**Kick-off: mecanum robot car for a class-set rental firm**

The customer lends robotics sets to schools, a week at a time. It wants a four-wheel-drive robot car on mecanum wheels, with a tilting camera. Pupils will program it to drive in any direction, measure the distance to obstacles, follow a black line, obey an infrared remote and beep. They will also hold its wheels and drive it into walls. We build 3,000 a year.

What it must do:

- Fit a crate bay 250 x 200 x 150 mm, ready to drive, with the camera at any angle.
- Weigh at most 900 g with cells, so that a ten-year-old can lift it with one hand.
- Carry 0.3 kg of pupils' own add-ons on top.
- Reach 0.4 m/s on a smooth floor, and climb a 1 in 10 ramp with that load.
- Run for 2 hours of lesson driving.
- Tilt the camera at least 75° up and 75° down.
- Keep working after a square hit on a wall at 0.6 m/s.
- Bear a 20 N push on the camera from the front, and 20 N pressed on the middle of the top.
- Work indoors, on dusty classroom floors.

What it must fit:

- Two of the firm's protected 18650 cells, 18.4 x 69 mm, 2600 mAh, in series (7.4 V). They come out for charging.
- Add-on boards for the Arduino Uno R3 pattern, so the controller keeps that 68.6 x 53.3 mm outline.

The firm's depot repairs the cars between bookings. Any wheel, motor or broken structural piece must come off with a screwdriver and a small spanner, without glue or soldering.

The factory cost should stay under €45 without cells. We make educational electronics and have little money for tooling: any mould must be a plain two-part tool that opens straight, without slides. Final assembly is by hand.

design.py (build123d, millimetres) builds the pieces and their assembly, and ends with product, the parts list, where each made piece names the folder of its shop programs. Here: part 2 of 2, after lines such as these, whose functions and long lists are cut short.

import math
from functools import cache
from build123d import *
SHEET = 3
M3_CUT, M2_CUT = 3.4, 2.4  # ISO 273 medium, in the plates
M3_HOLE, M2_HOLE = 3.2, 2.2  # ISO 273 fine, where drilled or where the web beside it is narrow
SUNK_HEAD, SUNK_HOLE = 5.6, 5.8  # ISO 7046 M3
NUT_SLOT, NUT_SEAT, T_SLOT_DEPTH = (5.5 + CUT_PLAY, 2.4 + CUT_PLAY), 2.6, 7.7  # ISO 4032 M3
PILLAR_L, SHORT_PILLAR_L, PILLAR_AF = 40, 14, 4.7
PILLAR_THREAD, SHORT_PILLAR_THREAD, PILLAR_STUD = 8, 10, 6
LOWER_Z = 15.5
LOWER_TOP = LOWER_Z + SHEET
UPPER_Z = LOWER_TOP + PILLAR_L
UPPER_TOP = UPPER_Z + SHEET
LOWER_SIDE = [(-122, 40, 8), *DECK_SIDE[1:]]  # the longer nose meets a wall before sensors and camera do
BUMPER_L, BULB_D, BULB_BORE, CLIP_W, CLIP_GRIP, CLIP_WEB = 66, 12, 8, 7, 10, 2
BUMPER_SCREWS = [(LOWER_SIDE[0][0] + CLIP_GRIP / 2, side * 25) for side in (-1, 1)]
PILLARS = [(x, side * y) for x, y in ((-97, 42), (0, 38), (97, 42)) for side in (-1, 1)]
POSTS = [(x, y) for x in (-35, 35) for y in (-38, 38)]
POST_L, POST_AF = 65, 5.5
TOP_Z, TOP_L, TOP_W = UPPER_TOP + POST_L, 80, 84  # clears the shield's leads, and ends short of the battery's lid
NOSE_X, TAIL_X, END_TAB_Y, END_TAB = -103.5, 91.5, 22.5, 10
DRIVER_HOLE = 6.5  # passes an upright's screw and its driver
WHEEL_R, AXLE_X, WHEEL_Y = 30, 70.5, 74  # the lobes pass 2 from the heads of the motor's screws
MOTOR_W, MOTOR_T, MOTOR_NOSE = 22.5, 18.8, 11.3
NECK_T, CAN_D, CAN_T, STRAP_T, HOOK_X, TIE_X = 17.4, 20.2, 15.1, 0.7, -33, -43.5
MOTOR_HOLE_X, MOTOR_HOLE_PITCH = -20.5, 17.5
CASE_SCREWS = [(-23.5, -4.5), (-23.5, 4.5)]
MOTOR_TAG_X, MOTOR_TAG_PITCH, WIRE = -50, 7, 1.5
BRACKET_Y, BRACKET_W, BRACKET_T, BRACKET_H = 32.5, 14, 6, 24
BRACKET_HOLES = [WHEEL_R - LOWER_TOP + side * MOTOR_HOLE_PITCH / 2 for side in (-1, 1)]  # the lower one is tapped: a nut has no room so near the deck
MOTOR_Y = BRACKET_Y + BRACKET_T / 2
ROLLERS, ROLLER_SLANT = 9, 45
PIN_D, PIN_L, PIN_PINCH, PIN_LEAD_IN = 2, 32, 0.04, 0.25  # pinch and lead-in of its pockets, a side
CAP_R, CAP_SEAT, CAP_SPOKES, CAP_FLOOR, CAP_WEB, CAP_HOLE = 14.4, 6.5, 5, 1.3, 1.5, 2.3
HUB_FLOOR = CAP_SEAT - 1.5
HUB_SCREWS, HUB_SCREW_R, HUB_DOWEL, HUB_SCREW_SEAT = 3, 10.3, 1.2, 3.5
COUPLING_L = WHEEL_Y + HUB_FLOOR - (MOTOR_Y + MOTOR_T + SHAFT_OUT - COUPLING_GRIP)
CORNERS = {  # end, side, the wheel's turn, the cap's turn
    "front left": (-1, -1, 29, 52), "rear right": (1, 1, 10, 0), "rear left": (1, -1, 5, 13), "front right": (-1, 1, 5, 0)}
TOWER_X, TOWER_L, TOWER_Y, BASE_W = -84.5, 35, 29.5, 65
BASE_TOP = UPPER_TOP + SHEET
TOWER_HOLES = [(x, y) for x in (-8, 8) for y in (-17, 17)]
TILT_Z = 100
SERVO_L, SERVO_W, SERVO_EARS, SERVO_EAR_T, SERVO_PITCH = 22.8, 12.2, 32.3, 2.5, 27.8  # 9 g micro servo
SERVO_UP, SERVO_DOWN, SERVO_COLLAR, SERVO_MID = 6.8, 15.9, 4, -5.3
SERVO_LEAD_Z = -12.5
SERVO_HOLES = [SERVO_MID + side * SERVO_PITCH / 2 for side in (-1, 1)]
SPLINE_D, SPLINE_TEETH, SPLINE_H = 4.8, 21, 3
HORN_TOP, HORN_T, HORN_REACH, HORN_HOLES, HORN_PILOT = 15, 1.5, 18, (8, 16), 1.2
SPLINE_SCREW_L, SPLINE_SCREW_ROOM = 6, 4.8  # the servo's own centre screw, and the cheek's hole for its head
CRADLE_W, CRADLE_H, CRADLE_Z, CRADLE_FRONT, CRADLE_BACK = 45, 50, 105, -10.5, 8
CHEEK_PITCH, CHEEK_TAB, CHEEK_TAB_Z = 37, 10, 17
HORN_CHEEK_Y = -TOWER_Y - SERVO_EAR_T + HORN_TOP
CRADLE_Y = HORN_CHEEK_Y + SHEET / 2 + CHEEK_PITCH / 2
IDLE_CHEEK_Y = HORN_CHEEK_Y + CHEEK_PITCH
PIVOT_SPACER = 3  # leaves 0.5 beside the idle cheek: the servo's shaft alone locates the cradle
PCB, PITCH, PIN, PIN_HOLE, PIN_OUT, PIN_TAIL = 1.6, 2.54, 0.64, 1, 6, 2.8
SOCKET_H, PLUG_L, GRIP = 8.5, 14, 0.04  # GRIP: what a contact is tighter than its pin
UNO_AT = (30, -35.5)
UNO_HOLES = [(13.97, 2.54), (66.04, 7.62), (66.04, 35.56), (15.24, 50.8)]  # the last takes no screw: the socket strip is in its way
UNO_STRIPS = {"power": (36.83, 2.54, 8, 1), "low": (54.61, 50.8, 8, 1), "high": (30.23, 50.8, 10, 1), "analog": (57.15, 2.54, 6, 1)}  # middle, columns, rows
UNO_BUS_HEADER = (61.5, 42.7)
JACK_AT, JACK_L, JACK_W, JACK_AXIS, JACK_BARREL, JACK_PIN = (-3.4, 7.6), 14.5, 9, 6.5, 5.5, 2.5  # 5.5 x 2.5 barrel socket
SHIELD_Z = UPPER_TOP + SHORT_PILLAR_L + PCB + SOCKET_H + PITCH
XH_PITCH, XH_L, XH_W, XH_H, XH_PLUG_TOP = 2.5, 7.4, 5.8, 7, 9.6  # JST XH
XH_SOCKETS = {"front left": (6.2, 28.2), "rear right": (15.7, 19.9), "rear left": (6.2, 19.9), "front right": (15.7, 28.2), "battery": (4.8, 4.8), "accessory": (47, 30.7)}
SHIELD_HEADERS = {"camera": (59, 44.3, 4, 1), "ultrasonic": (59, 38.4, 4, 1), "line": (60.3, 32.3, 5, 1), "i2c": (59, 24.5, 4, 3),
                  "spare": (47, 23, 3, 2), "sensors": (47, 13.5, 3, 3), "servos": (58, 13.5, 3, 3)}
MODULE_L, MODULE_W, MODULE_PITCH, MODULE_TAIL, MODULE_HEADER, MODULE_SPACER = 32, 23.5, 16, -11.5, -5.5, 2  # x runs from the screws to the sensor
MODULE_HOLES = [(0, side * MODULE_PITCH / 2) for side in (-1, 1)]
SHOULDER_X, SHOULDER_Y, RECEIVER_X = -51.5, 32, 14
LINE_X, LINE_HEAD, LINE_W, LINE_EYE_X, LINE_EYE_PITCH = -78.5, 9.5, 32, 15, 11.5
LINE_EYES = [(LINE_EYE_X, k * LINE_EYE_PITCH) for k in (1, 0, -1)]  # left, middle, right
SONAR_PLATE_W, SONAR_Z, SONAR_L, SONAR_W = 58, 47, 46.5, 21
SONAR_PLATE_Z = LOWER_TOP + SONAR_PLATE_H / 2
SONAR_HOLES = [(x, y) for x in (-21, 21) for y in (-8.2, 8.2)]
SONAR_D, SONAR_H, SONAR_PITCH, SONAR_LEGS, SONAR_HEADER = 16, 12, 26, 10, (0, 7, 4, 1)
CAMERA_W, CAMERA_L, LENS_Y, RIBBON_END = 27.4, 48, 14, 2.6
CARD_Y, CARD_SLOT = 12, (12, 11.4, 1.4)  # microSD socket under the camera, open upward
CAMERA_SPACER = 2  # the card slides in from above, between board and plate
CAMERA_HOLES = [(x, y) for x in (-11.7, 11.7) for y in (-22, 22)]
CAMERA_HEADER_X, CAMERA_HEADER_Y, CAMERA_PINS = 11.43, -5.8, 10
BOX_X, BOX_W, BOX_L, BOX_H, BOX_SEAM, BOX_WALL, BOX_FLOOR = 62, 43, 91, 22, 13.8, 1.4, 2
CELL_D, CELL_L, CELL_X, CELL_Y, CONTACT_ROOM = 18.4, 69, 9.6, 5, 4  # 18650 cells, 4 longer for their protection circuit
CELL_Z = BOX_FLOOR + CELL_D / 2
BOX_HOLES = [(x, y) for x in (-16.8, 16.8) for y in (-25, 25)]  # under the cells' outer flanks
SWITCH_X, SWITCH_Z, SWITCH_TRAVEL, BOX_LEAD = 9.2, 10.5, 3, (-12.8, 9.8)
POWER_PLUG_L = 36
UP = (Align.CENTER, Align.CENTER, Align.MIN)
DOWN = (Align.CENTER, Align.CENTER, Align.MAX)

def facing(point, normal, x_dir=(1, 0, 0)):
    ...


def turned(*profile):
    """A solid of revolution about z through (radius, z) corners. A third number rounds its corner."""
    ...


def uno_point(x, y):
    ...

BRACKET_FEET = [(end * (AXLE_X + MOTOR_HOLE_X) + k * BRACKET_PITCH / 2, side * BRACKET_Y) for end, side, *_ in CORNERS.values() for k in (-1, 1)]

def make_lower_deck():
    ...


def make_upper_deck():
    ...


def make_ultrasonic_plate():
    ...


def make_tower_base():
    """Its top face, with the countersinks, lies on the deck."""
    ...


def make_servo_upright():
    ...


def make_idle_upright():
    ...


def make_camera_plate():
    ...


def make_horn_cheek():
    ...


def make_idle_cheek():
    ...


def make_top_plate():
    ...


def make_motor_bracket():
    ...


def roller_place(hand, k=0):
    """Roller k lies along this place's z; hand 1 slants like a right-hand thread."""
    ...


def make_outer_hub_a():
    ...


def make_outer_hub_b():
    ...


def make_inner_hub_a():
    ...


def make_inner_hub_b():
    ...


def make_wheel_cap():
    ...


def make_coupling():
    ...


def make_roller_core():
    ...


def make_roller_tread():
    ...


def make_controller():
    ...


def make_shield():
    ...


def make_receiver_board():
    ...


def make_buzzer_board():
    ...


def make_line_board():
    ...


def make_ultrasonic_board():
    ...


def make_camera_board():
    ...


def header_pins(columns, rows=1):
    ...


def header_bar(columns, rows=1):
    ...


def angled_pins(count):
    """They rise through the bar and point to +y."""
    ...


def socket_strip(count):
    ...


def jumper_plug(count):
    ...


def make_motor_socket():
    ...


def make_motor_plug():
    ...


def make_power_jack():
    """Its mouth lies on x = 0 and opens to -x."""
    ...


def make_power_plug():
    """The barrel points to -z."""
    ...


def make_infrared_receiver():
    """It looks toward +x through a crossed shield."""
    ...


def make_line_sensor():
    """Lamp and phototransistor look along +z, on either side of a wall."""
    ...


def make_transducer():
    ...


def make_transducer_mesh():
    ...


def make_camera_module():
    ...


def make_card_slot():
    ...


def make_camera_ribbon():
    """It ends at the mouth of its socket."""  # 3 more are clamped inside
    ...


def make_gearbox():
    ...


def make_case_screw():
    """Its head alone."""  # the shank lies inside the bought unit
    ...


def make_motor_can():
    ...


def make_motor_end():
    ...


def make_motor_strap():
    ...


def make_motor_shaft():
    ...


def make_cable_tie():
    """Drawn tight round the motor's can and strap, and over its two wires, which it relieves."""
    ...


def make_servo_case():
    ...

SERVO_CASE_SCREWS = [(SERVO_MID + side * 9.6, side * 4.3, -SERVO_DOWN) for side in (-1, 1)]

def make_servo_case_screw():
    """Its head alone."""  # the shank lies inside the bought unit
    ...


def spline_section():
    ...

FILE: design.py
def make_servo_output():
    collar = SERVO_UP + SERVO_COLLAR
    with BuildPart() as output:
        with Locations((0, 0, collar - 4)):
            Cylinder(SPLINE_D / 2, 4.4, align=UP)
        extrude(Plane.XY.offset(collar) * spline_section(), amount=SPLINE_H)
        with Locations((0, 0, collar + SPLINE_H)):
            Hole(0.8, SPLINE_SCREW_L)
    return output.part


def make_servo_horn():
    collar = SERVO_UP + SERVO_COLLAR
    with BuildPart() as horn:
        with Locations((0, 0, HORN_TOP)):
            Cylinder(3.5, HORN_TOP - collar - 0.5, align=DOWN)
        with BuildSketch(Plane.XY.offset(HORN_TOP)):
            Polygon((0, -2.8), (HORN_REACH - 1.9, -1.9), (HORN_REACH - 1.9, 1.9), (0, 2.8), align=None)
            with Locations((HORN_REACH - 1.9, 0)):
                Circle(1.9)
            with Locations(*[(x, 0) for x in HORN_HOLES]):
                Circle(0.75, mode=Mode.SUBTRACT)
            with Locations(*[(x, 0) for x in (5.5, 10, 12, 14)]):
                Circle(0.5, mode=Mode.SUBTRACT)
        extrude(amount=-HORN_T)
        extrude(Plane.XY.offset(collar) * spline_section(), amount=SPLINE_H, mode=Mode.SUBTRACT)
        Hole(1.1)
    return horn.part


# ---------------------------------------------------------------- bought: battery box and cells

def box_shell():
    with BuildPart() as shell:
        Box(BOX_W, BOX_L, BOX_H, align=UP)
        fillet(shell.edges().filter_by(Axis.Y), 2.5)
        fillet(shell.faces().filter_by(Axis.Y).edges(), 0.6)
        with Locations((0, 0, BOX_FLOOR)):
            Box(BOX_W - 2 * BOX_WALL - 0.4, BOX_L - 2 * BOX_WALL, BOX_H - BOX_FLOOR - BOX_WALL, align=UP, mode=Mode.SUBTRACT)
    return shell.part


def lid_room(play):
    """All that belongs to the lid: what lies above the seam, its latch tongue and the tongue over the lead."""
    with BuildPart() as room:
        with Locations((0, 0, BOX_SEAM - play)):
            Box(2 * BOX_W, 2 * BOX_L, BOX_H, align=UP)
        for x, width, depth in ((0, 6.6, 3.7), (BOX_LEAD[0] + 0.8, 4.4, 2)):
            with Locations((x, -BOX_L / 2, BOX_SEAM - depth - play)):
                Box(width + 2 * play, 2 * BOX_WALL + 0.2, BOX_H, align=UP)
    return room.part


def make_battery_case():
    with BuildPart() as case:
        add(box_shell())
        add(lid_room(0), mode=Mode.SUBTRACT)
        with Locations((0, CELL_Y, BOX_FLOOR)):
            with GridLocations(0, CELL_L + CONTACT_ROOM + 1.2, 1, 2):
                Box(BOX_W - 2 * BOX_WALL, 1.2, BOX_SEAM - BOX_FLOOR, align=UP)  # walls that carry the contacts
            Box(2 * CELL_X - CELL_D, CELL_L + CONTACT_ROOM, CELL_D / 2, align=UP)
        with Locations((0, 0, BOX_SEAM - 1)), GridLocations(BOX_W - 2 * BOX_WALL - 0.9, 0, 2, 1):
            Box(0.5, CELL_L, 3, align=UP)  # lips that locate the lid
        with Locations((SWITCH_X, -BOX_L / 2 + BOX_WALL, BOX_FLOOR)):
            Box(12, 6, BOX_SEAM - BOX_FLOOR, align=(Align.CENTER, Align.MIN, Align.MIN))  # slide switch
        with Locations((SWITCH_X, -BOX_L / 2, SWITCH_Z)):
            Box(4 + SWITCH_TRAVEL, 8, 5, mode=Mode.SUBTRACT)
        with Locations(facing((BOX_LEAD[0], -BOX_L / 2, BOX_LEAD[1]), (0, -1, 0))):
            Hole(2.1, BOX_WALL + 0.2)
        with Locations((0, BOX_L / 2, BOX_SEAM)):
            Box(9, 2 * BOX_WALL + 0.2, 3, mode=Mode.SUBTRACT)  # fingernail notch
        with Locations(*[(x, y, BOX_FLOOR) for x, y in BOX_HOLES]):
            CounterSinkHole(M3_HOLE / 2, SUNK_HOLE / 2, counter_sink_angle=90)
    return case.part


def make_battery_lid():
    with BuildPart() as lid:
        add(box_shell())
        add(lid_room(0), mode=Mode.INTERSECT)
        with Locations((0, -BOX_L / 2, BOX_SEAM - 0.6)):
            Box(2.6, 1, 1.6, mode=Mode.SUBTRACT)  # latch
        for k, width in enumerate((11, 8, 5, 2)):  # thumb grip
            with Locations((0, BOX_L / 2 - 13 + 2 * k, BOX_H)):
                Box(width, 1, 0.8, mode=Mode.SUBTRACT)
    return lid.part


def make_switch_knob():
    with BuildPart() as knob:
        Box(4, 3.9, 4.9, align=(Align.CENTER, Align.MIN, Align.CENTER))
        with GridLocations(1.2, 0, 3, 1):
            Box(0.4, 0.6, 5, mode=Mode.SUBTRACT)
    return knob.part


def make_cell():
    r = CELL_D / 2
    with BuildPart() as cell:
        add(turned((0, 0), (r - 0.4, 0), (r, 0.5), (r, CELL_L - 1.7), (r - 0.4, CELL_L - 1.2), (3.3, CELL_L - 1.2), (3.3, CELL_L), (0, CELL_L)))
    return cell.part


def make_spring_contact():
    """A conical coil on its plate, as the cell squeezes it."""
    with BuildPart() as contact:
        Box(10, 10, 0.3, align=UP)
        add(turned((4, 0.3), (4.7, 0.3), (2.7, CONTACT_ROOM - 0.3), (2, CONTACT_ROOM - 0.3)))
    return contact.part


def make_plate_contact():
    with BuildPart() as contact:
        Box(10, 10, 0.3, align=UP)
        Cylinder(2.5, 0.6, align=UP)
    return contact.part


# ---------------------------------------------------------------- bought: fasteners

def cross_recess(head, top):
    with BuildPart() as recess:
        with BuildSketch(Plane.XZ):
            Polygon((-0.08 * head, top - 0.27 * head), (0.08 * head, top - 0.27 * head), (0.28 * head, top), (-0.28 * head, top), align=None)
        blade = extrude(amount=0.06 * head, both=True)
        add(blade, rotation=(0, 0, 90))
    return recess.part


def pan_screw(d, length, head, height, point=0.12):
    """point: length of the tip's cone, in diameters."""
    tip = d / 2 - min(point, 0.4) * d
    with BuildPart() as screw:
        with BuildSketch(Plane.XZ):
            with BuildLine():
                Polyline((0.29 * head, height), (0, height), (0, -length), (tip, -length), (d / 2, point * d - length), (d / 2, 0), (head / 2, 0), (head / 2, 0.42 * height))
                TangentArc((head / 2, 0.42 * height), (0.29 * head, height), tangent=(0, 1))
            make_face()
        revolve(axis=Axis.Z)
        add(cross_recess(head, height), mode=Mode.SUBTRACT)
    return screw.part


def tapping_screw(d, length):
    return pan_screw(d, length, 1.9 * d, 0.83 * d, point=0.8)


def sunk_screw(length):
    with BuildPart() as screw:
        add(turned((0, -length), (1.15, -length), (1.5, 0.35 - length), (1.5, 1.5 - SUNK_HEAD / 2), (SUNK_HEAD / 2, 0), (0, 0)))
        add(cross_recess(SUNK_HEAD, 0), mode=Mode.SUBTRACT)
    return screw.part


def hexagon_bar(flats, height):
    """Flats lie across y."""
    corner = flats / math.sqrt(3) + 0.02
    edge = 0.6 * (corner - flats / 2)
    with BuildPart() as bar:
        with BuildSketch():
            RegularPolygon(flats / 2, 6, major_radius=False)
        extrude(amount=height)
        add(turned((0, 0), (flats / 2 - 0.05, 0), (corner, edge), (corner, height - edge), (flats / 2 - 0.05, height), (0, height)), mode=Mode.INTERSECT)
    return bar.part


def nut(d, flats, height):
    with BuildPart() as hexagon:
        add(hexagon_bar(flats, height))
        Hole(d / 2)
    return hexagon.part


def make_lock_nut():
    with BuildPart() as lock:
        add(nut(3, 5.5, 2.4))
        add(turned((1.5, 2.4), (2.6, 2.4), (2.6, 3.4), (2.2, 4), (1.5, 4)))
    return lock.part


def make_long_pillar():
    with BuildPart() as pillar:
        add(hexagon_bar(PILLAR_AF, PILLAR_L))
        with Locations((0, 0, 0), (0, 0, PILLAR_L - PILLAR_THREAD)):
            Cylinder(1.5, PILLAR_THREAD, align=UP, mode=Mode.SUBTRACT)
    return pillar.part


def make_post():
    with BuildPart() as post:
        add(hexagon_bar(POST_AF, POST_L))
        with Locations((0, 0, 0), (0, 0, POST_L - PILLAR_THREAD)):
            Cylinder(1.5, PILLAR_THREAD, align=UP, mode=Mode.SUBTRACT)
    return post.part


def make_bumper():
    """The deck's edge lies on x = 0 in its clip. The hollow bulb points to -x."""
    with BuildPart() as bumper:
        with BuildSketch(Plane.XZ):
            with Locations((-CLIP_WEB, 0)):
                Rectangle(CLIP_WEB + CLIP_GRIP, CLIP_W, align=(Align.MIN, Align.CENTER))
            with Locations((1 - CLIP_WEB - BULB_D / 2, 0)):
                Circle(BULB_D / 2)
                Circle(BULB_BORE / 2, mode=Mode.SUBTRACT)
            Rectangle(CLIP_GRIP + 1, SHEET, align=(Align.MIN, Align.CENTER), mode=Mode.SUBTRACT)
        extrude(amount=BUMPER_L / 2, both=True)
        with Locations(*[(x - LOWER_SIDE[0][0], y) for x, y in BUMPER_SCREWS]):
            Cylinder(M3_CUT / 2, CLIP_W, align=UP, mode=Mode.SUBTRACT)
            Cylinder(DRIVER_HOLE / 2, CLIP_W, align=DOWN, mode=Mode.SUBTRACT)  # the screw's head bears on the deck
    return bumper.part


def make_short_pillar():
    with BuildPart() as pillar:
        add(hexagon_bar(PILLAR_AF, SHORT_PILLAR_L))
        Cylinder(1.5, PILLAR_STUD, align=DOWN)
        with Locations((0, 0, SHORT_PILLAR_L)):
            Hole(1.5, SHORT_PILLAR_THREAD)
    return pillar.part


def spacer(length, outside=6, bore=M3_HOLE):
    with BuildPart() as sleeve:
        Cylinder(outside / 2, length, align=UP)
        chamfer(sleeve.edges().filter_by(GeomType.CIRCLE), 0.2)
        Hole(bore / 2)
    return sleeve.part


def make_roller_pin():
    with BuildPart() as pin:
        Cylinder(PIN_D / 2, PIN_L, align=UP)
        chamfer(pin.edges().filter_by(GeomType.CIRCLE), 0.2)
    return pin.part


# ---------------------------------------------------------------- places

X, Y, Z = Vector(1, 0, 0), Vector(0, 1, 0), Vector(0, 0, 1)
TURN_OVER = Rot(180, 0, 0)
motors = [facing((end * AXLE_X, side * MOTOR_Y, WHEEL_R), side * Y, end * X) for end, side, *_ in CORNERS.values()]
shafts = [motor * Rot(0, 0, turn) for motor, (*_, turn, _) in zip(motors, CORNERS.values())]
wheels = [shaft * Pos(0, 0, WHEEL_Y - MOTOR_Y) for shaft in shafts]
rollers = [wheel * roller_place(end * side, k) for wheel, (end, side, *_) in zip(wheels, CORNERS.values()) for k in range(ROLLERS)]
controller_at = Location((*UNO_AT, UPPER_TOP + SHORT_PILLAR_L), (0, 0, 90))
shield_at = Location((*UNO_AT, SHIELD_Z), (0, 0, 90))
modules = [Location((SHOULDER_X, -SHOULDER_Y, UPPER_TOP + MODULE_SPACER), (0, 0, -90)),  # receiver, buzzer, line sensor
           Location((SHOULDER_X, SHOULDER_Y, UPPER_TOP + MODULE_SPACER), (0, 0, 90)),
           Location((LINE_X, 0, LOWER_TOP + MODULE_SPACER), (0, 0, 180))]
module_headers = [module * Location((MODULE_HEADER, 0, PCB), (0, 0, 90)) for module in modules]
module_plugs = [header * Location((0, PITCH / 2, 1.5 * PITCH), (-90, 0, 0)) for header in module_headers]
sonar_at = facing((NOSE_X + SHEET / 2 + PCB, 0, SONAR_Z), -X, -Y)
sonar_header = sonar_at * Pos(*SONAR_HEADER[:2]) * TURN_OVER
camera_at = facing((TOWER_X + CRADLE_FRONT + CAMERA_SPACER + PCB, CRADLE_Y, CRADLE_Z), -X, -Y)
camera_headers = [camera_at * Pos(side * CAMERA_HEADER_X, CAMERA_HEADER_Y) * Rot(0, 0, 90) * TURN_OVER for side in (1, -1)]
camera_plug = camera_headers[0] * Pos(3 * PITCH, 0, PITCH)
servo_at = facing((TOWER_X, -TOWER_Y - SERVO_EAR_T, TILT_Z), Y, Z)
box_at = Pos(BOX_X, 0, UPPER_TOP)
cells = [box_at * facing((side * CELL_X, CELL_Y + side * (CELL_L + CONTACT_ROOM) / 2, CELL_Z), -side * Y) for side in (-1, 1)]  # at the wall behind the minus end
jack_at = controller_at * Pos(*JACK_AT, PCB)
power_plug = jack_at * facing((0, 0, JACK_AXIS), -X, Y)
on_shield = {name: shield_at * Pos(x, y, PCB) for name, (x, y, *_) in SHIELD_HEADERS.items()}
motor_sockets = {name: shield_at * Pos(x, y, PCB) for name, (x, y) in XH_SOCKETS.items()}
shield_plugs = {name: on_shield[name] * Pos(0, 0, PITCH) for name in ("camera", "ultrasonic", "line")}
shield_plugs |= {name: on_shield[field] * Location((column * PITCH, 0, PITCH), (0, 0, 90))
                 for name, field, column in (("receiver", "sensors", -1), ("buzzer", "sensors", 0), ("servo", "servos", -1))}
on_controller = {name: controller_at * Pos(x, y, PCB) for name, (x, y, *_) in UNO_STRIPS.items()}
bus_header = controller_at * Location((*UNO_BUS_HEADER, PCB), (0, 0, 90))
under_shield = {name: shield_at * Pos(x, y) * TURN_OVER for name, (x, y, *_) in UNO_STRIPS.items()}
SUNK = (SUNK_HOLE - SUNK_HEAD) / 2  # a countersunk head lies this far below the face
t_joints = [facing((TOWER_X, side * (TOWER_Y - SHEET / 2), UPPER_TOP), -Z, Y) for side in (-1, 1)]
t_joints += [facing((TOWER_X + CRADLE_FRONT - SHEET, CRADLE_Y + side * CHEEK_PITCH / 2, CRADLE_Z), -X, Y) for side in (-1, 1)]


if __name__ == "__main__":
    m3x10, m3x30, m2x10 = pan_screw(3, 10, 5.6, 2.4), pan_screw(3, 30, 5.6, 2.4), pan_screw(2, 10, 4, 1.6)
    m3_nut, m2_nut, sunk8, sunk10 = nut(3, 5.5, 2.4), nut(2, 4, 1.6), sunk_screw(8), sunk_screw(10)

    def copies(piece, places):
        return [place * piece for place in places]

    brackets = [Pos(end * (AXLE_X + MOTOR_HOLE_X), side * BRACKET_Y, LOWER_TOP) for end, side, *_ in CORNERS.values()]

    def through_modules(z, turn=Location()):
        return [module * Pos(x, y, z) * turn for module in modules for x, y in MODULE_HOLES]

    assembly = Compound(children=[
        Pos(0, 0, LOWER_Z) * make_lower_deck(),  # Lower deck-1
        Pos(0, 0, UPPER_Z) * make_upper_deck(),  # Upper deck-1
        *copies(make_long_pillar(), [Pos(x, y, LOWER_TOP) for x, y in PILLARS]),  # Long pillar
        *copies(m3x10, [Pos(x, y, LOWER_Z) * TURN_OVER for x, y in PILLARS] + [Pos(x, y, UPPER_TOP) for x, y in PILLARS]),  # Pillar screw
        Pos(LOWER_SIDE[0][0], 0, LOWER_Z + SHEET / 2) * make_bumper(),  # Bumper-1
        *copies(m3x10, [Pos(x, y, LOWER_Z) * TURN_OVER for x, y in BUMPER_SCREWS]),  # Bumper screw
        *copies(make_lock_nut(), [Pos(x, y, LOWER_Z + SHEET / 2 + CLIP_W / 2) for x, y in BUMPER_SCREWS]),  # Bumper nut
        *copies(make_post(), [Pos(x, y, UPPER_TOP) for x, y in POSTS]),  # Post
        Pos(0, 0, TOP_Z) * make_top_plate(),  # Top plate-1
        *copies(m3x10, [Pos(x, y, UPPER_Z) * TURN_OVER for x, y in POSTS] + [Pos(x, y, TOP_Z + SHEET) for x, y in POSTS]),  # Post screw

        *copies(make_gearbox(), motors),  # Gearbox
        *copies(make_case_screw(), [motor * Pos(x, y, MOTOR_T - 1.5) for motor in motors for x, y in CASE_SCREWS]),  # Gearbox screw
        *copies(make_motor_can(), motors),  # Motor can
        *copies(make_motor_end(), motors),  # Motor end
        *copies(make_motor_strap(), motors),  # Motor strap
        *copies(make_motor_shaft(), shafts),  # Motor shaft
        *copies(make_cable_tie(), motors),  # Cable tie
        *copies(make_motor_bracket(), brackets),  # Motor bracket
        *copies(m3x30, [motor * Pos(MOTOR_HOLE_X, side * MOTOR_HOLE_PITCH / 2, MOTOR_T) for motor in motors for side in (-1, 1)]),  # Motor screw
        *copies(m3_nut, [bracket * facing((0, -side * BRACKET_T / 2, BRACKET_HOLES[1]), -side * Y) for bracket, (_, side, *_) in zip(brackets, CORNERS.values())]),  # Motor nut
        *copies(m3x10, [Pos(x, y, LOWER_Z) * TURN_OVER for x, y in BRACKET_FEET]),  # Bracket screw

        *copies(make_coupling(), [wheel * Pos(0, 0, HUB_FLOOR - COUPLING_L) for wheel in wheels]),  # Coupling
        *copies(make_outer_hub_a(), wheels[:2]),  # Outer hub A
        *copies(make_outer_hub_b(), wheels[2:]),  # Outer hub B
        *copies(make_inner_hub_a(), [wheel * TURN_OVER for wheel in wheels[:2]]),  # Inner hub A
        *copies(make_inner_hub_b(), [wheel * TURN_OVER for wheel in wheels[2:]]),  # Inner hub B
        *copies(tapping_screw(2, 8), [wheel * TURN_OVER * Rot(0, 0, k * 360 / HUB_SCREWS) * Pos(HUB_SCREW_R, 0, HUB_SCREW_SEAT) for wheel in wheels for k in range(HUB_SCREWS)]),  # Hub screw
        *copies(make_roller_pin(), [roller * Pos(0, 0, -PIN_L / 2) for roller in rollers]),  # Roller pin
        *copies(make_roller_core(), rollers),  # Roller core
        *copies(make_roller_tread(), rollers),  # Roller tread
        *copies(make_wheel_cap(), [wheel * Location((0, 0, CAP_SEAT), (0, 0, turn)) for wheel, (*_, turn) in zip(wheels, CORNERS.values())]),  # Wheel cap
        *copies(tapping_screw(2, 25), [wheel * Pos(0, 0, CAP_SEAT + CAP_FLOOR) for wheel in wheels]),  # Wheel screw

        Pos(TOWER_X, 0, BASE_TOP) * TURN_OVER * make_tower_base(),  # Tower base-1
        *copies(m3x10, [Pos(TOWER_X + x, y, BASE_TOP) for x, y in TOWER_HOLES]),  # Tower screw
        *copies(m3_nut, [Pos(TOWER_X + x, y, UPPER_Z) * TURN_OVER for x, y in TOWER_HOLES]),  # Tower nut
        facing((TOWER_X, SHEET - TOWER_Y, BASE_TOP), -Y) * make_servo_upright(),  # Servo upright-1
        facing((TOWER_X, TOWER_Y - SHEET, BASE_TOP), Y, -X) * make_idle_upright(),  # Idle upright-1
        *copies(sunk10, [joint * Pos(0, 0, -SUNK) for joint in t_joints]),  # Slot screw
        *copies(m3_nut, [joint * Pos(0, 0, -SHEET - NUT_SEAT) * TURN_OVER for joint in t_joints]),  # Slot nut
        servo_at * make_servo_case(),  # Servo case-1
        *copies(make_servo_case_screw(), [servo_at * Pos(x, y, z + 0.8) * TURN_OVER for x, y, z in SERVO_CASE_SCREWS]),  # Servo case screw
        servo_at * make_servo_output(),  # Servo output-1
        servo_at * make_servo_horn(),  # Servo horn-1
        servo_at * Pos(0, 0, HORN_TOP) * tapping_screw(2, SPLINE_SCREW_L),  # Spline screw-1
        *copies(m2x10, [servo_at * Pos(x, 0, SERVO_EAR_T + SHEET) for x in SERVO_HOLES]),  # Servo screw
        *copies(m2_nut, [servo_at * Pos(x, 0) * TURN_OVER for x in SERVO_HOLES]),  # Servo nut
        *copies(tapping_screw(1.4, 5), [servo_at * Pos(x, 0, HORN_TOP - HORN_T) * TURN_OVER for x in HORN_HOLES]),  # Horn screw
        facing((TOWER_X, HORN_CHEEK_Y + SHEET, TILT_Z), -Y) * make_horn_cheek(),  # Horn cheek-1
        facing((TOWER_X, IDLE_CHEEK_Y + SHEET, TILT_Z), -Y) * make_idle_cheek(),  # Idle cheek-1
        camera_at * Pos(0, 0, PCB + CAMERA_SPACER) * make_camera_plate(),  # Camera plate-1
        facing((TOWER_X, TOWER_Y - SUNK, TILT_Z), Y) * sunk_screw(14),  # Pivot screw-1
        facing((TOWER_X, TOWER_Y - SHEET, TILT_Z), -Y) * spacer(PIVOT_SPACER),  # Pivot spacer-1
        facing((TOWER_X, IDLE_CHEEK_Y - 0.1, TILT_Z), -Y) * make_lock_nut(),  # Pivot nut-1

        camera_at * make_camera_board(),  # Camera board-1
        *copies(spacer(CAMERA_SPACER, 4, M2_HOLE), [camera_at * Pos(x, y, PCB) for x, y in CAMERA_HOLES]),  # Camera spacer
        *copies(m2x10, [camera_at * Pos(x, y, PCB + CAMERA_SPACER + SHEET) for x, y in CAMERA_HOLES]),  # Camera screw
        *copies(m2_nut, [camera_at * Pos(x, y) * TURN_OVER for x, y in CAMERA_HOLES]),  # Camera nut
        camera_at * Pos(0, CARD_Y, PCB) * make_card_slot(),  # Card slot-1
        camera_at * Pos(0, LENS_Y, PCB + CARD_SLOT[2]) * make_camera_module(),  # Camera module-1
        camera_at * Pos(0, LENS_Y, PCB + CARD_SLOT[2]) * make_camera_ribbon(),  # Camera ribbon-1
        *copies(header_bar(CAMERA_PINS), camera_headers),  # Camera header bar
        *copies(header_pins(CAMERA_PINS), camera_headers),  # Camera header pins

        facing((NOSE_X + SHEET / 2, 0, SONAR_PLATE_Z), -X, -Y) * make_ultrasonic_plate(),  # Ultrasonic plate-1
        sonar_at * make_ultrasonic_board(),  # Ultrasonic board-1
        *copies(make_transducer(), [sonar_at * Pos(side * SONAR_PITCH / 2, 0, PCB) for side in (-1, 1)]),  # Transducer
        *copies(make_transducer_mesh(), [sonar_at * Pos(side * SONAR_PITCH / 2, 0, PCB) for side in (-1, 1)]),  # Transducer mesh
        *copies(m2x10, [sonar_at * Pos(x, y, PCB + SHEET) for x, y in SONAR_HOLES]),  # Ultrasonic screw
        *copies(m2_nut, [sonar_at * Pos(x, y) * TURN_OVER for x, y in SONAR_HOLES]),  # Ultrasonic nut

        modules[0] * make_receiver_board(),  # Receiver board-1
        modules[0] * Pos(RECEIVER_X, 0, PCB) * make_infrared_receiver(),  # Infrared receiver-1
        modules[1] * make_buzzer_board(),  # Buzzer board-1
        modules[2] * make_line_board(),  # Line board-1
        *copies(make_line_sensor(), [modules[2] * Pos(x, y) * TURN_OVER for x, y in LINE_EYES]),  # Line sensor
        *copies(header_bar(3), module_headers[:2]),  # Angled bar 3
        *copies(angled_pins(3), module_headers[:2]),  # Angled pins 3
        module_headers[2] * header_bar(5),  # Angled bar 5-1
        module_headers[2] * angled_pins(5),  # Angled pins 5-1
        *copies(spacer(MODULE_SPACER), through_modules(-MODULE_SPACER)),  # Board spacer
        *copies(m3x10, through_modules(PCB)),  # Board screw
        *copies(m3_nut, through_modules(-MODULE_SPACER - SHEET, TURN_OVER)),  # Board nut

        *copies(make_short_pillar(), [Pos(*uno_point(*at), UPPER_TOP) for at in UNO_HOLES]),  # Short pillar
        *copies(m3_nut, [Pos(*uno_point(*at), UPPER_Z) * TURN_OVER for at in UNO_HOLES]),  # Pillar nut
        controller_at * make_controller(),  # Controller-1
        *copies(m3x10, [controller_at * Pos(x, y, PCB) for x, y in UNO_HOLES[:3]]),  # Controller screw
        jack_at * make_power_jack(),  # Power jack-1
        power_plug * make_power_plug(),  # Power plug-1
        *copies(socket_strip(8), [on_controller["power"], on_controller["low"]]),  # Socket strip 8
        on_controller["high"] * socket_strip(10),  # Socket strip 10-1
        on_controller["analog"] * socket_strip(6),  # Socket strip 6-1
        shield_at * make_shield(),  # Shield-1
        *copies(header_bar(8), [under_shield["power"], under_shield["low"]]),  # Strip bar 8
        *copies(header_pins(8), [under_shield["power"], under_shield["low"]]),  # Strip pins 8
        under_shield["high"] * header_bar(10),  # Strip bar 10-1
        under_shield["high"] * header_pins(10),  # Strip pins 10-1
        under_shield["analog"] * header_bar(6),  # Strip bar 6-1
        under_shield["analog"] * header_pins(6),  # Strip pins 6-1
        *copies(header_bar(4), [on_shield["camera"], on_shield["ultrasonic"], sonar_header, bus_header]),  # Strip bar 4
        *copies(header_pins(4), [on_shield["camera"], on_shield["ultrasonic"], sonar_header, bus_header]),  # Strip pins 4
        on_shield["line"] * header_bar(5),  # Strip bar 5-1
        on_shield["line"] * header_pins(5),  # Strip pins 5-1
        *copies(header_bar(3, 3), [on_shield["sensors"], on_shield["servos"]]),  # Field bar 3x3
        *copies(header_pins(3, 3), [on_shield["sensors"], on_shield["servos"]]),  # Field pins 3x3
        on_shield["i2c"] * header_bar(4, 3),  # Field bar 4x3-1
        on_shield["i2c"] * header_pins(4, 3),  # Field pins 4x3-1
        on_shield["spare"] * header_bar(3, 2),  # Field bar 3x2-1
        on_shield["spare"] * header_pins(3, 2),  # Field pins 3x2-1
        *copies(make_motor_socket(), motor_sockets.values()),  # Motor socket
        *copies(make_motor_plug(), [motor_sockets[name] for name in CORNERS]),  # Motor plug
        *copies(jumper_plug(3), [shield_plugs["receiver"], shield_plugs["buzzer"], shield_plugs["servo"], *module_plugs[:2]]),  # Plug 3
        *copies(jumper_plug(4), [shield_plugs["camera"], shield_plugs["ultrasonic"], sonar_header * Pos(0, 0, PITCH), camera_plug]),  # Plug 4
        *copies(jumper_plug(5), [shield_plugs["line"], module_plugs[2]]),  # Plug 5

        box_at * make_battery_case(),  # Battery case-1
        box_at * make_battery_lid(),  # Battery lid-1
        box_at * Pos(SWITCH_X + SWITCH_TRAVEL / 2, 0.1 - BOX_L / 2, SWITCH_Z) * make_switch_knob(),  # Switch knob-1
        *copies(make_spring_contact(), cells),  # Spring contact
        *copies(make_plate_contact(), [cell * Pos(0, 0, CELL_L + CONTACT_ROOM) * TURN_OVER for cell in cells]),  # Plate contact
        *copies(make_cell(), [cell * Pos(0, 0, CONTACT_ROOM - 0.6) for cell in cells]),  # Cell
        *copies(sunk8, [box_at * Pos(x, y, BOX_FLOOR - SUNK) for x, y in BOX_HOLES]),  # Box screw
        *copies(m3_nut, [Pos(BOX_X + x, y, UPPER_Z) * TURN_OVER for x, y in BOX_HOLES]),  # Box nut
    ])

    # ------------------------------------------------------------ product

    def named(piece, *numbers):
        return [f"{piece}-{n}" for n in numbers]

    def every(piece, count):
        return named(piece, *range(1, count + 1))

    def share(piece, each, owner):
        return named(piece, *range(owner * each + 1, (owner + 1) * each + 1))

    def spot(place, x=0, y=0, z=0):
        return (place * Pos(x, y, z)).position

    def axis_of(place):
        return place.z_axis.direction

    def made(name, material, finish):
        return {name: {"folder": name.lower().replace(" ", "_"), "material": material, "finish": finish}}

    def unit(name, material, finish, grams, **more):
        return {"bought": name, "material": material, "finish": finish, "grams": grams, **more}

    def thread(male, start, end):
        return {"male": male, "d": 3, "pitch": 0.5, "from": [0, 0, start], "to": [0, 0, end]}

    def sunk(length, material="steel", finish="nickel", grams_a_mm=0.06, locking=""):
        return unit(f"countersunk screw, cross recess, ISO 7046 M3 x {length}, {material}{locking}", material, finish, grams_a_mm * length, threads=[thread(True, 1.5 - SUNK_HEAD / 2, -length)])

    def locking_pan(length, grams):
        return unit(f"pan head screw, cross recess, ISO 7045 M3 x {length}{PATCH}", "steel", "nickel", grams, threads=[thread(True, 0, -length)])

    def put(what, way=None, travel=25):
        return {"put": [what] if isinstance(what, str) else what} | ({"from": way, "travel": travel} if way else {})

    def group(name, *steps):
        return {"group": name, "steps": list(steps)}

    def lead(colours, start, way, end, d=WIRE, body="frame", tied=0):
        """Wires side by side. start, end: point, direction out of the terminal, step from wire to wire; way: points between; tied: a straight run from the start."""
        (first, leaves, first_step), (last, out, last_step) = start, end
        points = [first + leaves * tied, *map(Vector, way), last]
        chords = [(b - a).normalized() for a, b in zip(points, points[1:])]
        ways = [leaves, *[(before + after).normalized() for before, after in zip(chords, chords[1:])], -out]
        for terminal, inner in ((0, 1), (-1, -2)):  # a wire leaves its terminal on an arc
            ways[inner] = chords[terminal] * (2 * chords[terminal].dot(ways[terminal])) - ways[terminal]
        steps = [first_step]
        for along in ways[1:]:
            steps.append((steps[-1] - along * steps[-1].dot(along)).normalized() * d)
        twist = steps[-1].get_signed_angle(last_step, -out) / len(way)
        steps = [first_step, *[steps[i].rotate(Axis((0, 0, 0), ways[i]), twist * i) for i in range(1, len(way) + 1)], last_step]
        if tied:
            points, steps, ways = [first, *points], [first_step, *steps], [leaves, *ways]
        return [{"d": d, "finish": f"{colour} plastic",
                 "through": [["frame" if i else body, point + step * (k - (len(colours) - 1) / 2), along] for i, (point, step, along) in enumerate(zip(points, steps, ways))]}
                for k, colour in enumerate(colours)]

    def plug_end(place, height=PLUG_L, pitch=PITCH):
        return spot(place, z=height), axis_of(place), place.x_axis.direction * pitch

    def box_wire(colour, *stops):
        return {"d": WIRE, "finish": f"{colour} plastic", "through": [["frame", spot(box_at, *point), along] for point, along in stops]}

    def motor_lead(n, name, way):
        tags = spot(motors[n], MOTOR_TAG_X, z=-WIRE / 2), motors[n].x_axis.direction, motors[n].y_axis.direction * MOTOR_TAG_PITCH
        return lead(("red", "black"), tags, way, plug_end(motor_sockets[name], XH_PLUG_TOP, XH_PITCH), tied=TIE_X + 1.5 - MOTOR_TAG_X)

    TT_MOTOR = "TT gear motor 1:48, 3-6 V, 200 rpm, 1 A stalled, double shaft, strap on its broad sides"
    SERVO = "micro servo 9 g, 180 deg, 4.8 V, 0.18 N m, 0.7 A stalled"
    BATTERY_BOX = "battery box with lid, 6 A slide switch and 20 AWG lead, 2 x 18650, 91 x 43 x 22, 7.4 V 5 A"
    PATCH = ", with nylon locking patch"  # on screws that the wheels shake
    TRANSDUCER = "ultrasonic transducer 16 mm, 40 kHz"
    CAMERA = "camera module OV3660, 3 megapixels, with 24-way ribbon"
    PLATES = ("Lower deck", "Upper deck", "Ultrasonic plate", "Tower base", "Servo upright", "Idle upright", "Camera plate", "Horn cheek", "Idle cheek", "Top plate")
    BOARDS = ("Controller", "Shield", "Camera board", "Ultrasonic board", "Line board", "Receiver board", "Buzzer board")
    FASTENERS = {
        "ISO7045 M3x10": ("Pillar screw", "Post screw", "Bumper screw", "Tower screw", "Board screw", "Controller screw"), "ISO7045 M2x10": ("Servo screw", "Ultrasonic screw", "Camera screw"),
        "ISO10511 M3": ("Pivot nut", "Bumper nut"),  # self-locking, as the cheek turns beside the one and rubber yields under the other
        "ISO4032 M3": ("Motor nut", "Tower nut", "Slot nut", "Board nut", "Pillar nut", "Box nut"), "ISO4032 M2": ("Servo nut", "Camera nut", "Ultrasonic nut"),
        "TAPPING 2x25": ("Wheel screw",), "TAPPING 2x8": ("Hub screw",), f"TAPPING 2x{SPLINE_SCREW_L}": ("Spline screw",), "TAPPING 1.4x5": ("Horn screw",), "ISO2338 2x32": ("Roller pin",)}

    pieces = {name: {"bought": standard, "finish": "nickel"} for standard, names in FASTENERS.items() for name in names}
    for name in PLATES:
        pieces |= made(name, "PC", "black plastic")
    for name in BOARDS:
        pieces |= made(name, "FR4", "black plastic")
    for name in ("Outer hub A", "Outer hub B", "Inner hub A", "Inner hub B"):
        pieces |= made(name, "ABS", "#fcc21b plastic")
    pieces |= made("Wheel cap", "ABS", "black plastic") | made("Coupling", "ABS", "white plastic") | made("Roller core", "PP", "black plastic")
    pieces |= made("Roller tread", "TPE", "black rubber") | made("Motor bracket", "aluminium 6061-T6", "aluminium")
    pieces |= {
        "Long pillar": unit("hexagon standoff M3 x 40, female-female, 4.7 across flats", "brass", "brass", 5.6,
                            threads=[thread(False, 0, PILLAR_THREAD), thread(False, PILLAR_L, PILLAR_L - PILLAR_THREAD)]),
        "Post": unit("hexagon standoff M3 x 65, female-female, 5.5 across flats, aluminium", "aluminium", "aluminium", 4.3,
                     threads=[thread(False, 0, PILLAR_THREAD), thread(False, POST_L, POST_L - PILLAR_THREAD)]),
        "Bumper": unit("edge trim with hollow bulb 12 mm, for 3 mm sheet, EPDM, cut to 66 and punched for two M3 screws", "EPDM rubber", "black rubber", 7.5),
        "Short pillar": unit("hexagon standoff M3 x 14 + 6, male-female, tapped 10 deep, 4.7 across flats", "brass", "brass", 2.1,
                             threads=[thread(True, 0, -PILLAR_STUD), thread(False, SHORT_PILLAR_L, SHORT_PILLAR_L - SHORT_PILLAR_THREAD)]),
        "Bracket screw": locking_pan(10, 0.9), "Motor screw": locking_pan(30, 1.8),
        "Slot screw": sunk(10, locking=PATCH), "Pivot screw": sunk(14),  # their cones bear on polycarbonate: 0.08 N m at most, and the pivot's is left loose
        "Box screw": sunk(8, "nylon", "black plastic", 0.01),  # no metal under the cells
        "Pivot spacer": unit("round spacer M3 x 3, bore 3.2, outside 6, ABS", "abs", "white plastic", 0.07),
        "Board spacer": unit("round spacer M3 x 2, bore 3.2, outside 6, nylon", "pa6", "black plastic", 0.05),
        "Camera spacer": unit("round spacer M2 x 2, bore 2.2, outside 4, nylon", "pa6", "black plastic", 0.02),
        "Gearbox": unit(TT_MOTOR, "abs", "#e6d53c plastic", 11), "Gearbox screw": unit(TT_MOTOR, "steel", "nickel", 0.08),
        "Motor can": unit(TT_MOTOR, "steel", "zinc steel", 15), "Motor end": unit(TT_MOTOR, "pa6", "black plastic", 1.5),
        "Motor strap": unit(TT_MOTOR, "pc", "clear", 0.4, flexible=True), "Motor shaft": unit(TT_MOTOR, "nylon", "white plastic", 1),
        "Cable tie": unit("cable tie 2.5 x 100, nylon, 80 N", "pa66", "white plastic", 0.3, flexible=True),
        "Servo case": unit(SERVO, "pc", "#1f35a8 plastic", 8.2), "Servo case screw": unit(SERVO, "steel", "nickel", 0.02), "Servo output": unit(SERVO, "pom", "white plastic", 0.6),
        "Servo horn": unit("single-arm horn for a 21-tooth 4.8 spline", "pom", "white plastic", 0.3),
        "Battery case": unit(BATTERY_BOX, "abs", "#242424 plastic", 18), "Battery lid": unit(BATTERY_BOX, "abs", "#242424 plastic", 8.5),
        "Switch knob": unit(BATTERY_BOX, "abs", "black plastic", 0.1), "Spring contact": unit(BATTERY_BOX, "spring steel", "nickel", 0.6, flexible=True),
        "Plate contact": unit(BATTERY_BOX, "steel", "nickel", 0.3),
        "Cell": unit("protected lithium-ion cell 18650, 18.4 x 69, 3.7 V 2600 mAh, cuts out at 6 A and at 2.5 V", "steel", "blue plastic", 47),
        "Power jack": unit("board socket for a 5.5 x 2.5 barrel plug, three tags, 24 V 5 A", "pbt", "black plastic", 1.5),
        "Power plug": unit("moulded barrel plug 5.5 x 2.5, 5 A", "pvc", "black plastic", 4),
        "Transducer": unit(TRANSDUCER, "aluminium", "aluminium", 1.7), "Transducer mesh": unit(TRANSDUCER, "steel", "blackened steel", 0.1),
        "Camera module": unit(CAMERA, "pc", "black plastic", 0.7), "Camera ribbon": unit(CAMERA, "polyimide", "#b8692a plastic", 0.05, flexible=True),
        "Card slot": unit("microSD card socket, push-pull", "steel", "blackened steel", 0.3),
        "Infrared receiver": unit("infrared receiver VS1838B, 38 kHz, 2.7-5.5 V", "steel", "nickel", 0.5),
        "Line sensor": unit("reflective sensor TCRT5000L with lenses and daylight filter, 0.2 to 15 mm, on a 4 mm lead spacer", "pc", "black plastic", 0.4),
        "Motor socket": unit("JST XH socket, 2 ways, 3 A", "pa66", "white plastic", 0.25), "Motor plug": unit("JST XH plug, 2 ways, 3 A", "pa66", "white plastic", 0.2)}
    for count in (6, 8, 10):
        pieces[f"Socket strip {count}"] = unit(f"socket strip, {count} ways at 2.54, 3 A", "pbt", "#1673c8 plastic", 0.06 * count)

    for count in (3, 4, 5):
        pieces[f"Plug {count}"] = unit(f"crimped jumper plug, {count} ways at 2.54, 3 A", "pbt", "black plastic", 0.15 * count)
    for bar, pins, kind, count, colour in (("Angled bar 3", "Angled pins 3", "angled, 3 ways", 3, "#1673c8"), ("Angled bar 5", "Angled pins 5", "angled, 5 ways", 5, "#1673c8"),
                                           ("Camera header bar", "Camera header pins", "10 ways", 10, "black"), ("Field bar 3x3", "Field pins 3x3", "3 by 3 ways", 9, "#1673c8"),
                                           ("Field bar 4x3", "Field pins 4x3", "4 by 3 ways", 12, "black"), ("Field bar 3x2", "Field pins 3x2", "3 by 2 ways", 6, "#1673c8"),
                                           *[(f"Strip bar {n}", f"Strip pins {n}", f"1 by {n} ways", n, "#1673c8" if n < 6 else "black") for n in (4, 5, 6, 8, 10)]):
        pieces[bar] = unit(f"pin header, {kind} at 2.54, 3 A", "pbt", f"{colour} plastic", 0.02 * count)
        pieces[pins] = unit(f"pin header, {kind} at 2.54, 3 A", "brass", "nickel" if "Camera" in pins else "gold", 0.045 * count)

    # Connectors and sensors that are soldered to each board: from its face, from its back.
    STRIPS = ("8-1", "8-2", "10-1", "6-1")
    ON_BOARDS = {
        "Controller-1": ([["Power jack-1"], *[[f"Socket strip {n}"] for n in STRIPS], ["Strip pins 4-4", "Strip bar 4-4"]], []),
        "Shield-1": ([*[[socket] for socket in every("Motor socket", 6)], *[[f"Strip pins {n}", f"Strip bar {n}"] for n in ("4-1", "4-2", "5-1")],
                      *[[f"Field pins {n}", f"Field bar {n}"] for n in ("3x3-1", "3x3-2", "4x3-1", "3x2-1")]], [[f"Strip pins {n}", f"Strip bar {n}"] for n in STRIPS]),
        "Camera board-1": ([["Card slot-1"]], [[f"Camera header pins-{n}", f"Camera header bar-{n}"] for n in (1, 2)]),
        "Ultrasonic board-1": ([[f"Transducer-{n}", f"Transducer mesh-{n}"] for n in (1, 2)], [["Strip pins 4-3", "Strip bar 4-3"]]),
        "Receiver board-1": ([["Angled pins 3-1", "Angled bar 3-1"], ["Infrared receiver-1"]], []),
        "Buzzer board-1": ([["Angled pins 3-2", "Angled bar 3-2"]], []),
        "Line board-1": ([["Angled pins 5-1", "Angled bar 5-1"]], [[eye] for eye in every("Line sensor", 3)])}
    PLUGGED = {"Plug 3-1": "Field pins 3x3-1", "Plug 3-2": "Field pins 3x3-1", "Plug 3-3": "Field pins 3x3-2", "Plug 3-4": "Angled pins 3-1", "Plug 3-5": "Angled pins 3-2",
               "Plug 4-1": "Strip pins 4-1", "Plug 4-2": "Strip pins 4-2", "Plug 4-3": "Strip pins 4-3", "Plug 4-4": "Camera header pins-1",
               "Plug 5-1": "Strip pins 5-1", "Plug 5-2": "Angled pins 5-1", "Power plug-1": "Power jack-1"}
    PLUGGED |= dict(zip(every("Motor plug", 4), every("Motor socket", 4))) | {f"Strip pins {n}": f"Socket strip {n}" for n in STRIPS}
    joins = [[parts[0], board, "solder"] for board, (face, back) in ON_BOARDS.items() for parts in face + back]
    joins += [[*parts, "press"] for face, back in ON_BOARDS.values() for parts in face + back if "bar" in parts[-1]]
    joins += [[plug, pins, "press"] for plug, pins in PLUGGED.items()]  # plugs grip by sprung contacts and pull off by hand
    joins += [["Camera module-1", "Card slot-1", "glue"], *[[f"Cable tie-{n}", f"Motor can-{n}", "tie"] for n in range(1, 5)]]
    joins += [[cell, "Battery case-1", "rests"] for cell in every("Cell", 2)]  # the box's coil also presses it on the plate contact, and the lid shuts it in
    joins += [[f"Roller tread-{n}", f"Roller core-{n}", "overmould"] for n in range(1, len(rollers) + 1)]

    bodies = {"frame": ["Lower deck-1"], "battery lid": ["Battery lid-1"], "switch": ["Switch knob-1"],
              "cradle": ["Camera plate-1", "Horn cheek-1", "Idle cheek-1", "Servo output-1", "Servo horn-1", "Spline screw-1", *every("Horn screw", 2), *named("Slot screw", 3, 4), *named("Slot nut", 3, 4),
                         "Camera board-1", "Card slot-1", "Camera module-1", "Camera ribbon-1", *every("Camera spacer", 4), *every("Camera screw", 4), *every("Camera nut", 4),
                         *every("Camera header bar", 2), *every("Camera header pins", 2), "Plug 4-4"]}
    joints = [{"name": "camera tilt", "type": "hinge", "on": "frame", "moves": "cradle", "at": [TOWER_X, 0, TILT_Z], "axis": Y, "range": [-90, 90]},
              {"name": "power switch", "type": "slide", "on": "frame", "moves": "switch", "at": spot(box_at, SWITCH_X, -BOX_L / 2, SWITCH_Z), "axis": -X, "range": [0, SWITCH_TRAVEL],
               "holds_by": ["Switch knob-1", "Battery case-1"]},
              {"name": "battery lid", "type": "slide", "on": "frame", "moves": "battery lid", "at": spot(box_at, z=BOX_SEAM), "axis": Z, "range": [0, 20],
               "loose": True}]  # the bought box's latch holds the lid until a thumb frees it
    drives = [{"joint": "camera tilt", "by": ["Servo case-1", "Servo output-1"], "rated": 0.06, "peak": 0.18, "speed": 500}]
    order = [group(board, put(board), *[put(parts, sign * axis_of(place)) for sign, side in zip((1, -1), ON_BOARDS[board]) for parts in side])
             for board, place in zip(ON_BOARDS, (controller_at, shield_at, camera_at, sonar_at, *modules))]
    on_motors, on_shafts, treads = [], [], []
    for i, (name, (end, side, *_)) in enumerate(CORNERS.items()):
        n, wheel, out = i + 1, f"{name} wheel", side * Y
        outer, inner = (f"{half} hub {'A' if end == side else 'B'}-{i % 2 + 1}" for half in ("Outer", "Inner"))
        bodies[wheel] = [outer, inner, f"Motor shaft-{n}", f"Coupling-{n}", f"Wheel cap-{n}", f"Wheel screw-{n}", *share("Hub screw", HUB_SCREWS, i), *share("Roller pin", ROLLERS, i)]
        joints.append({"name": wheel, "type": "hinge", "on": "frame", "moves": wheel, "at": spot(motors[i]), "axis": -Y})
        drives.append({"joint": wheel, "by": [f"Gearbox-{n}", f"Motor shaft-{n}"], "rated": 0.02, "peak": 0.08, "speed": 1200})  # at 6 V
        treads.append([wheel, *share("Roller tread", ROLLERS, i)])
        for k in range(i * ROLLERS + 1, n * ROLLERS + 1):
            bodies[f"roller {k}"] = [f"Roller core-{k}", f"Roller tread-{k}"]
            joints.append({"name": f"roller {k}", "type": "hinge", "on": wheel, "moves": f"roller {k}", "at": spot(rollers[k - 1]), "axis": axis_of(rollers[k - 1])})
            order.append(group(f"roller-{k}", put(f"Roller core-{k}"), put(f"Roller tread-{k}", axis_of(rollers[k - 1]), 35),  # the tread is moulded on, not slid on
                               put(f"Roller pin-{k}", axis_of(rollers[k - 1]), 35)))
        order.append(group(wheel, put(outer), put(share("@roller", ROLLERS, i), -out, 35), put(inner, -out, 35), put(share("Hub screw", HUB_SCREWS, i), -out)))
        order.append(group(f"{name} drive", put([f"{part}-{n}" for part in ("Gearbox", "Motor can", "Motor end", "Motor strap", "Motor shaft")] + share("Gearbox screw", 2, i)),
                           put(f"Cable tie-{n}") | {"in_place": "tied"}, put(f"Motor bracket-{n}", -out), put(share("Motor screw", 2, i), out, 35), put(f"Motor nut-{n}", -out)))
        on_motors += [put(f"@{name} drive", Z, 50), put(share("Bracket screw", 2, i), -Z)]
        on_shafts += [put(f"Coupling-{n}", out), put(f"@{wheel}", out, 40), put(f"Wheel cap-{n}", out), put(f"Wheel screw-{n}", out, 35)]

    def fit_module(i, board):
        return [put(share("Board spacer", 2, i), Z), put(f"@{board}", Z), put(share("Board screw", 2, i), Z), put(share("Board nut", 2, i), -Z)]

    order += [
        group("horn cheek", put("Horn cheek-1"), put("Servo horn-1", -Y), put(every("Horn screw", 2), -Y)),
        group("camera", put("Camera plate-1"), put(every("Camera spacer", 4), X), put("@Camera board-1", X), put(["Camera module-1", "Camera ribbon-1"], -X),
              put(every("Camera screw", 4), -X), put(every("Camera nut", 4), X), put("Idle cheek-1", X), put("Slot nut-4", Y), put("Slot screw-4", -X)),
        group("tower", put("Servo upright-1"), put(["Servo case-1", "Servo output-1", *every("Servo case screw", 2)], -Y), put(every("Servo screw", 2), Y), put(every("Servo nut", 2), -Y),
              put("@horn cheek", Y), put("Spline screw-1", Y), put("Slot nut-3", Y), put("@camera", -X, 40), put("Slot screw-3", -X),
              put("Pivot spacer-1", Y), put("Idle upright-1", Y), put("Pivot nut-1", X), put("Pivot screw-1", Y)),
        group("ultrasonic", put("Ultrasonic plate-1"), put("@Ultrasonic board-1", X), put(every("Ultrasonic screw", 4), -X), put(every("Ultrasonic nut", 4), X), put("Plug 4-3", X)),
        group("upper deck", put("Upper deck-1"), put(every("Post", 4), Z), put(share("Post screw", 4, 0), -Z), put(every("Short pillar", 4), Z), put(every("Pillar nut", 4), -Z),
              *fit_module(0, "Receiver board-1"), *fit_module(1, "Buzzer board-1"), put("Plug 3-4", Y, 10), put("Plug 3-5", -Y, 10),
              put(["Battery case-1", "Switch knob-1", *every("Spring contact", 2), *every("Plate contact", 2)], Z), put(every("Box screw", 4), Z), put(every("Box nut", 4), -Z),
              put("Tower base-1", Z), put(every("Tower screw", 4), Z), put(every("Tower nut", 4), -Z),
              put("@tower", Z), put("Slot nut-1", -Y), put("Slot nut-2", Y), put(named("Slot screw", 1, 2), -Z)),
        put("Lower deck-1"), put("Bumper-1", -X), put(every("Bumper screw", 2), -Z), put(every("Bumper nut", 2), Z), put(every("Long pillar", 6), Z), put(every("Pillar screw", 6), -Z), *fit_module(2, "Line board-1"), put("Plug 5-2", X, 10), *on_motors,
        put("@ultrasonic", Z, 50), put("@upper deck", Z), put(share("Pillar screw", 6, 1), Z),
        put("@Controller-1", Z, 60), put(every("Controller screw", 3), Z), put("@Shield-1", Z, 50), *on_shafts,
        put(every("Motor plug", 4), Z), put(["Plug 3-1", "Plug 3-3", "Plug 4-1", "Plug 4-2", "Plug 5-1"], Z), put("Plug 3-2", Z), put("Plug 4-4", X, 12),
        put(every("Cell", 2), Z), put("Battery lid-1", Z), put("Power plug-1", -Y),
        put("Top plate-1", Z), put(share("Post screw", 4, 1), Z)]

    # Rails:
    #   INLET 7.4 V (8.4 full): two protected 18650 cells, the box's slide switch (6 A, the only stop), twin lead, barrel plug and socket (5 A each).
    #   It carries 1.1 A on the level, 2.5 A with all wheels slipping, 4.1 A with all stalled, and 4.6 A if the servo stalls as well.
    #   VIN, to the shield over two 3 A pins: behind the controller's fuse F1 (holds 2 A, trips at 4; a diode trips it if the cells are reversed). The shield's own battery socket has the same fuse.
    #   5 V, 2 A: the shield's AP63205 converter, for servo, camera, sensors and logic. Diodes keep both USB sockets from feeding it, or being fed.
    #   5 V and 3.3 V, 0.3 A: the controller's own two regulators, for the ESP32, behind a fuse of their own (F2, 0.5 A), so that it runs on when F1 trips.
    # Loads:
    #   left motors: shield U1, right motors: shield U2, each by a red and black pair. Directions come from shift register U3;
    #   speeds from IO19 (front left), IO23 (rear left), IO27 (front right) and IO25 (rear right). IO34 reads VIN, and the pulse width is held to the motors' 6 V.
    #   A motor takes 0.2 A on the level, 0.6 A when its loaded wheel slips and 1 A stalled. The DRV8834 bridges bear 1.5 A each and chop at 1 A, whatever the program asks.
    #   servo: IO26, 3 wires.   camera: a serial port of its own on IO17 and IO15, 4 wires.   ultrasonic: IO13 and IO14, 4 wires.   line sensor: IO35, IO36, IO39, 5 wires.
    #   receiver: IO4, 3 wires.   buzzer: IO33, 3 wires.   There are no brakes or encoders.
    MODULE_WIRES = ("black", "red", "blue")  # ground, supply, signal: the shield's pins run the other way
    SONAR_WIRES = ("red", "blue", "white", "black")  # supply, trigger, echo, ground: the shield's pins run the other way
    CAMERA_WIRES = ("black", "white", "blue", "red")  # ground, from the camera, to the camera, supply
    LINE_WIRES = ("red", "black", "blue", "white", "grey")  # supply, ground, left, middle, right
    near, far = (CELL_Y + side * (CELL_L + CONTACT_ROOM) / 2 for side in (-1, 1))
    tag, switch, (outlet_x, outlet_z) = BOX_SEAM + 1.5, BOX_WALL + 3 - BOX_L / 2, BOX_LEAD
    cables = [
        box_wire("black", ((5 - CELL_X, far - 0.2, tag), X), ((CELL_X - 5, far - 0.2, tag), X)),  # series link
        box_wire("red", ((CELL_X, near, tag), -Y), ((SWITCH_X, switch + 4, tag + 2), -Y), ((SWITCH_X, switch, BOX_SEAM), -Z)),  # plus to the switch
        box_wire("red", ((SWITCH_X - 6, switch + 2, outlet_z + 1), -X), ((outlet_x + 6, switch + 3, outlet_z + 1), -X), ((outlet_x, -BOX_L / 2, outlet_z + 1), -Y)),
        box_wire("black", ((-CELL_X, near, tag), -Y), ((outlet_x + 1, switch + 3, outlet_z - 0.5), (-Y - Z).normalized()), ((outlet_x, -BOX_L / 2, outlet_z - 1), -Y)),
        *motor_lead(0, "front left", [(-37, -27, 31), (-33, -14, 44), (-31.5, -6.5, 60), (-32, -10, 76), (-27, -19, 94), (-17, -26, 102), (-6, -29, 107)]),
        *motor_lead(3, "front right", [(-37, 27, 31), (-27, 15, 42), (-26, 3, 48), (-28.5, -1.5, 60), (-29, -4, 78), (-24, -11, 98), (-14, -17, 107), (-4, -19.5, 107)]),
        *motor_lead(2, "rear left", [(37, -27, 31), (35, -13, 45), (34, -5, 60), (35, -9, 76), (35, -18, 91), (27, -25, 102), (17, -29, 107)]),
        *motor_lead(1, "rear right", [(37, 27, 31), (35, 13, 45), (34, 4, 60), (37, 0, 76), (36.5, -9, 92), (28, -16, 103), (17, -19, 107)]),
        *lead(("orange", "red", "brown"), (spot(servo_at, SERVO_MID + SERVO_L / 2, 0, SERVO_LEAD_Z), Vector(0, -0.8, 0.6), X * 1.2),
              [(-84, -54, 104), (-82, -56.5, 92), (-79.5, -56, 76), (-77, -54.5, 60), (-74, -46, 49), (-60, -24, 48), (-46, -10, 50), (-40.5, -6, 60), (-40, -5, 78),
               (-31, -1, 98), (-10, 14, 110), (7, 19, 115)], plug_end(shield_plugs["servo"]), d=1.2),
        *lead(SONAR_WIRES, plug_end(sonar_header * Pos(0, 0, PITCH)),
              [(-74, -3, 48), (-71, -11, 35), (-58, -15, 29), (-48, -6, 37), (-43, 0, 50), (-42, 1, 60), (-43, 5, 82), (-38, 13, 103), (-27, 17, 115), (-13, 22, 115)],
              plug_end(shield_plugs["ultrasonic"], pitch=-PITCH)),
        *lead(LINE_WIRES, plug_end(module_plugs[2]),
              [(-35, 2, 26), (-10, -6, 28), (6, 1, 31), (-3, 14, 33), (-29, 9, 37), (-35, 5.5, 58), (-35, 9, 80), (-36, 19, 98), (-26, 31, 112), (-10, 30, 117)],
              plug_end(shield_plugs["line"])),
        *lead(MODULE_WIRES, plug_end(module_plugs[0]), [(-53, -3, 74), (-49, -3, 91), (-39, 2, 110), (-21, 5, 117), (-5, 7, 116), (9, 9, 116)],
              plug_end(shield_plugs["receiver"], pitch=-PITCH)),
        *lead(MODULE_WIRES, plug_end(module_plugs[1]), [(-51, 4, 75), (-52, 6, 92), (-42, 9, 110), (-23, 11, 117), (-6, 12, 116), (9, 12, 116)],
              plug_end(shield_plugs["buzzer"], pitch=-PITCH)),
        *lead(CAMERA_WIRES, plug_end(camera_plug), [(-63, -5, 104), (-56, 12, 104), (-48, 24, 96), (-45, 30, 82), (-34, 28, 74), (-28, 21, 83), (-32, 22, 100), (-25, 25, 115)],
              plug_end(shield_plugs["camera"]), body="cradle"),
        *lead(("black", "black"), (spot(box_at, BOX_LEAD[0], -BOX_L / 2, BOX_LEAD[1]), -Y, Z * 2),
              [(41, -55, 73), (24, -49, 75), (4, -44, 71), (-14, -41, 65), (-28, -49, 63), (-27, -62, 56), (-13, -75, 50), (5, -83, 57), (18, -85, 75)],
              (spot(power_plug, z=POWER_PLUG_L), -Y, X * 2), d=2)]

    product = {
        "name": "Four-wheel mecanum robot car with tilting camera",
        "yearly": 3000,
        "pieces": pieces, "bodies": bodies, "joins": joins, "joints": joints, "drives": drives, "cables": cables, "order": order,
        "stops": [{"joint": "power switch", "at": at, "between": ["Switch knob-1", "Battery case-1"]} for at in (0, SWITCH_TRAVEL)],
        "rolls": {"along": -X, "wheels": treads},  # with its diagonals opposed it also drives sideways, and with its sides opposed it spins
        "tools": [{"on": "Top plate-1", "at": [0, 0, TOP_Z + SHEET], "payload_kg": 0.3}],
        "show": [{"move": {"power switch": SWITCH_TRAVEL}, "seconds": 0.4}, {"move": {"roll": 250}, "seconds": 1.5}, {"move": {"camera tilt": 60}, "seconds": 0.8}, {"move": {"camera tilt": -45}, "seconds": 1},
                 {"move": {"roll": 0, "camera tilt": 0}, "seconds": 1.5}],
        "spec": {"size": [237, 178, 132], "grams": 825, "volts": 7.4, "run_hours": 2,
                 "loads": [{"on": "Lower deck-1", "newtons": 300, "way": X},  # a wall, met at 0.6 m/s, once the bumper is squeezed
                           {"on": "Camera plate-1", "newtons": 20, "way": X}, {"on": "Top plate-1", "newtons": 20, "way": -Z}]},  # a hand; 0.5 kg a wheel
    }
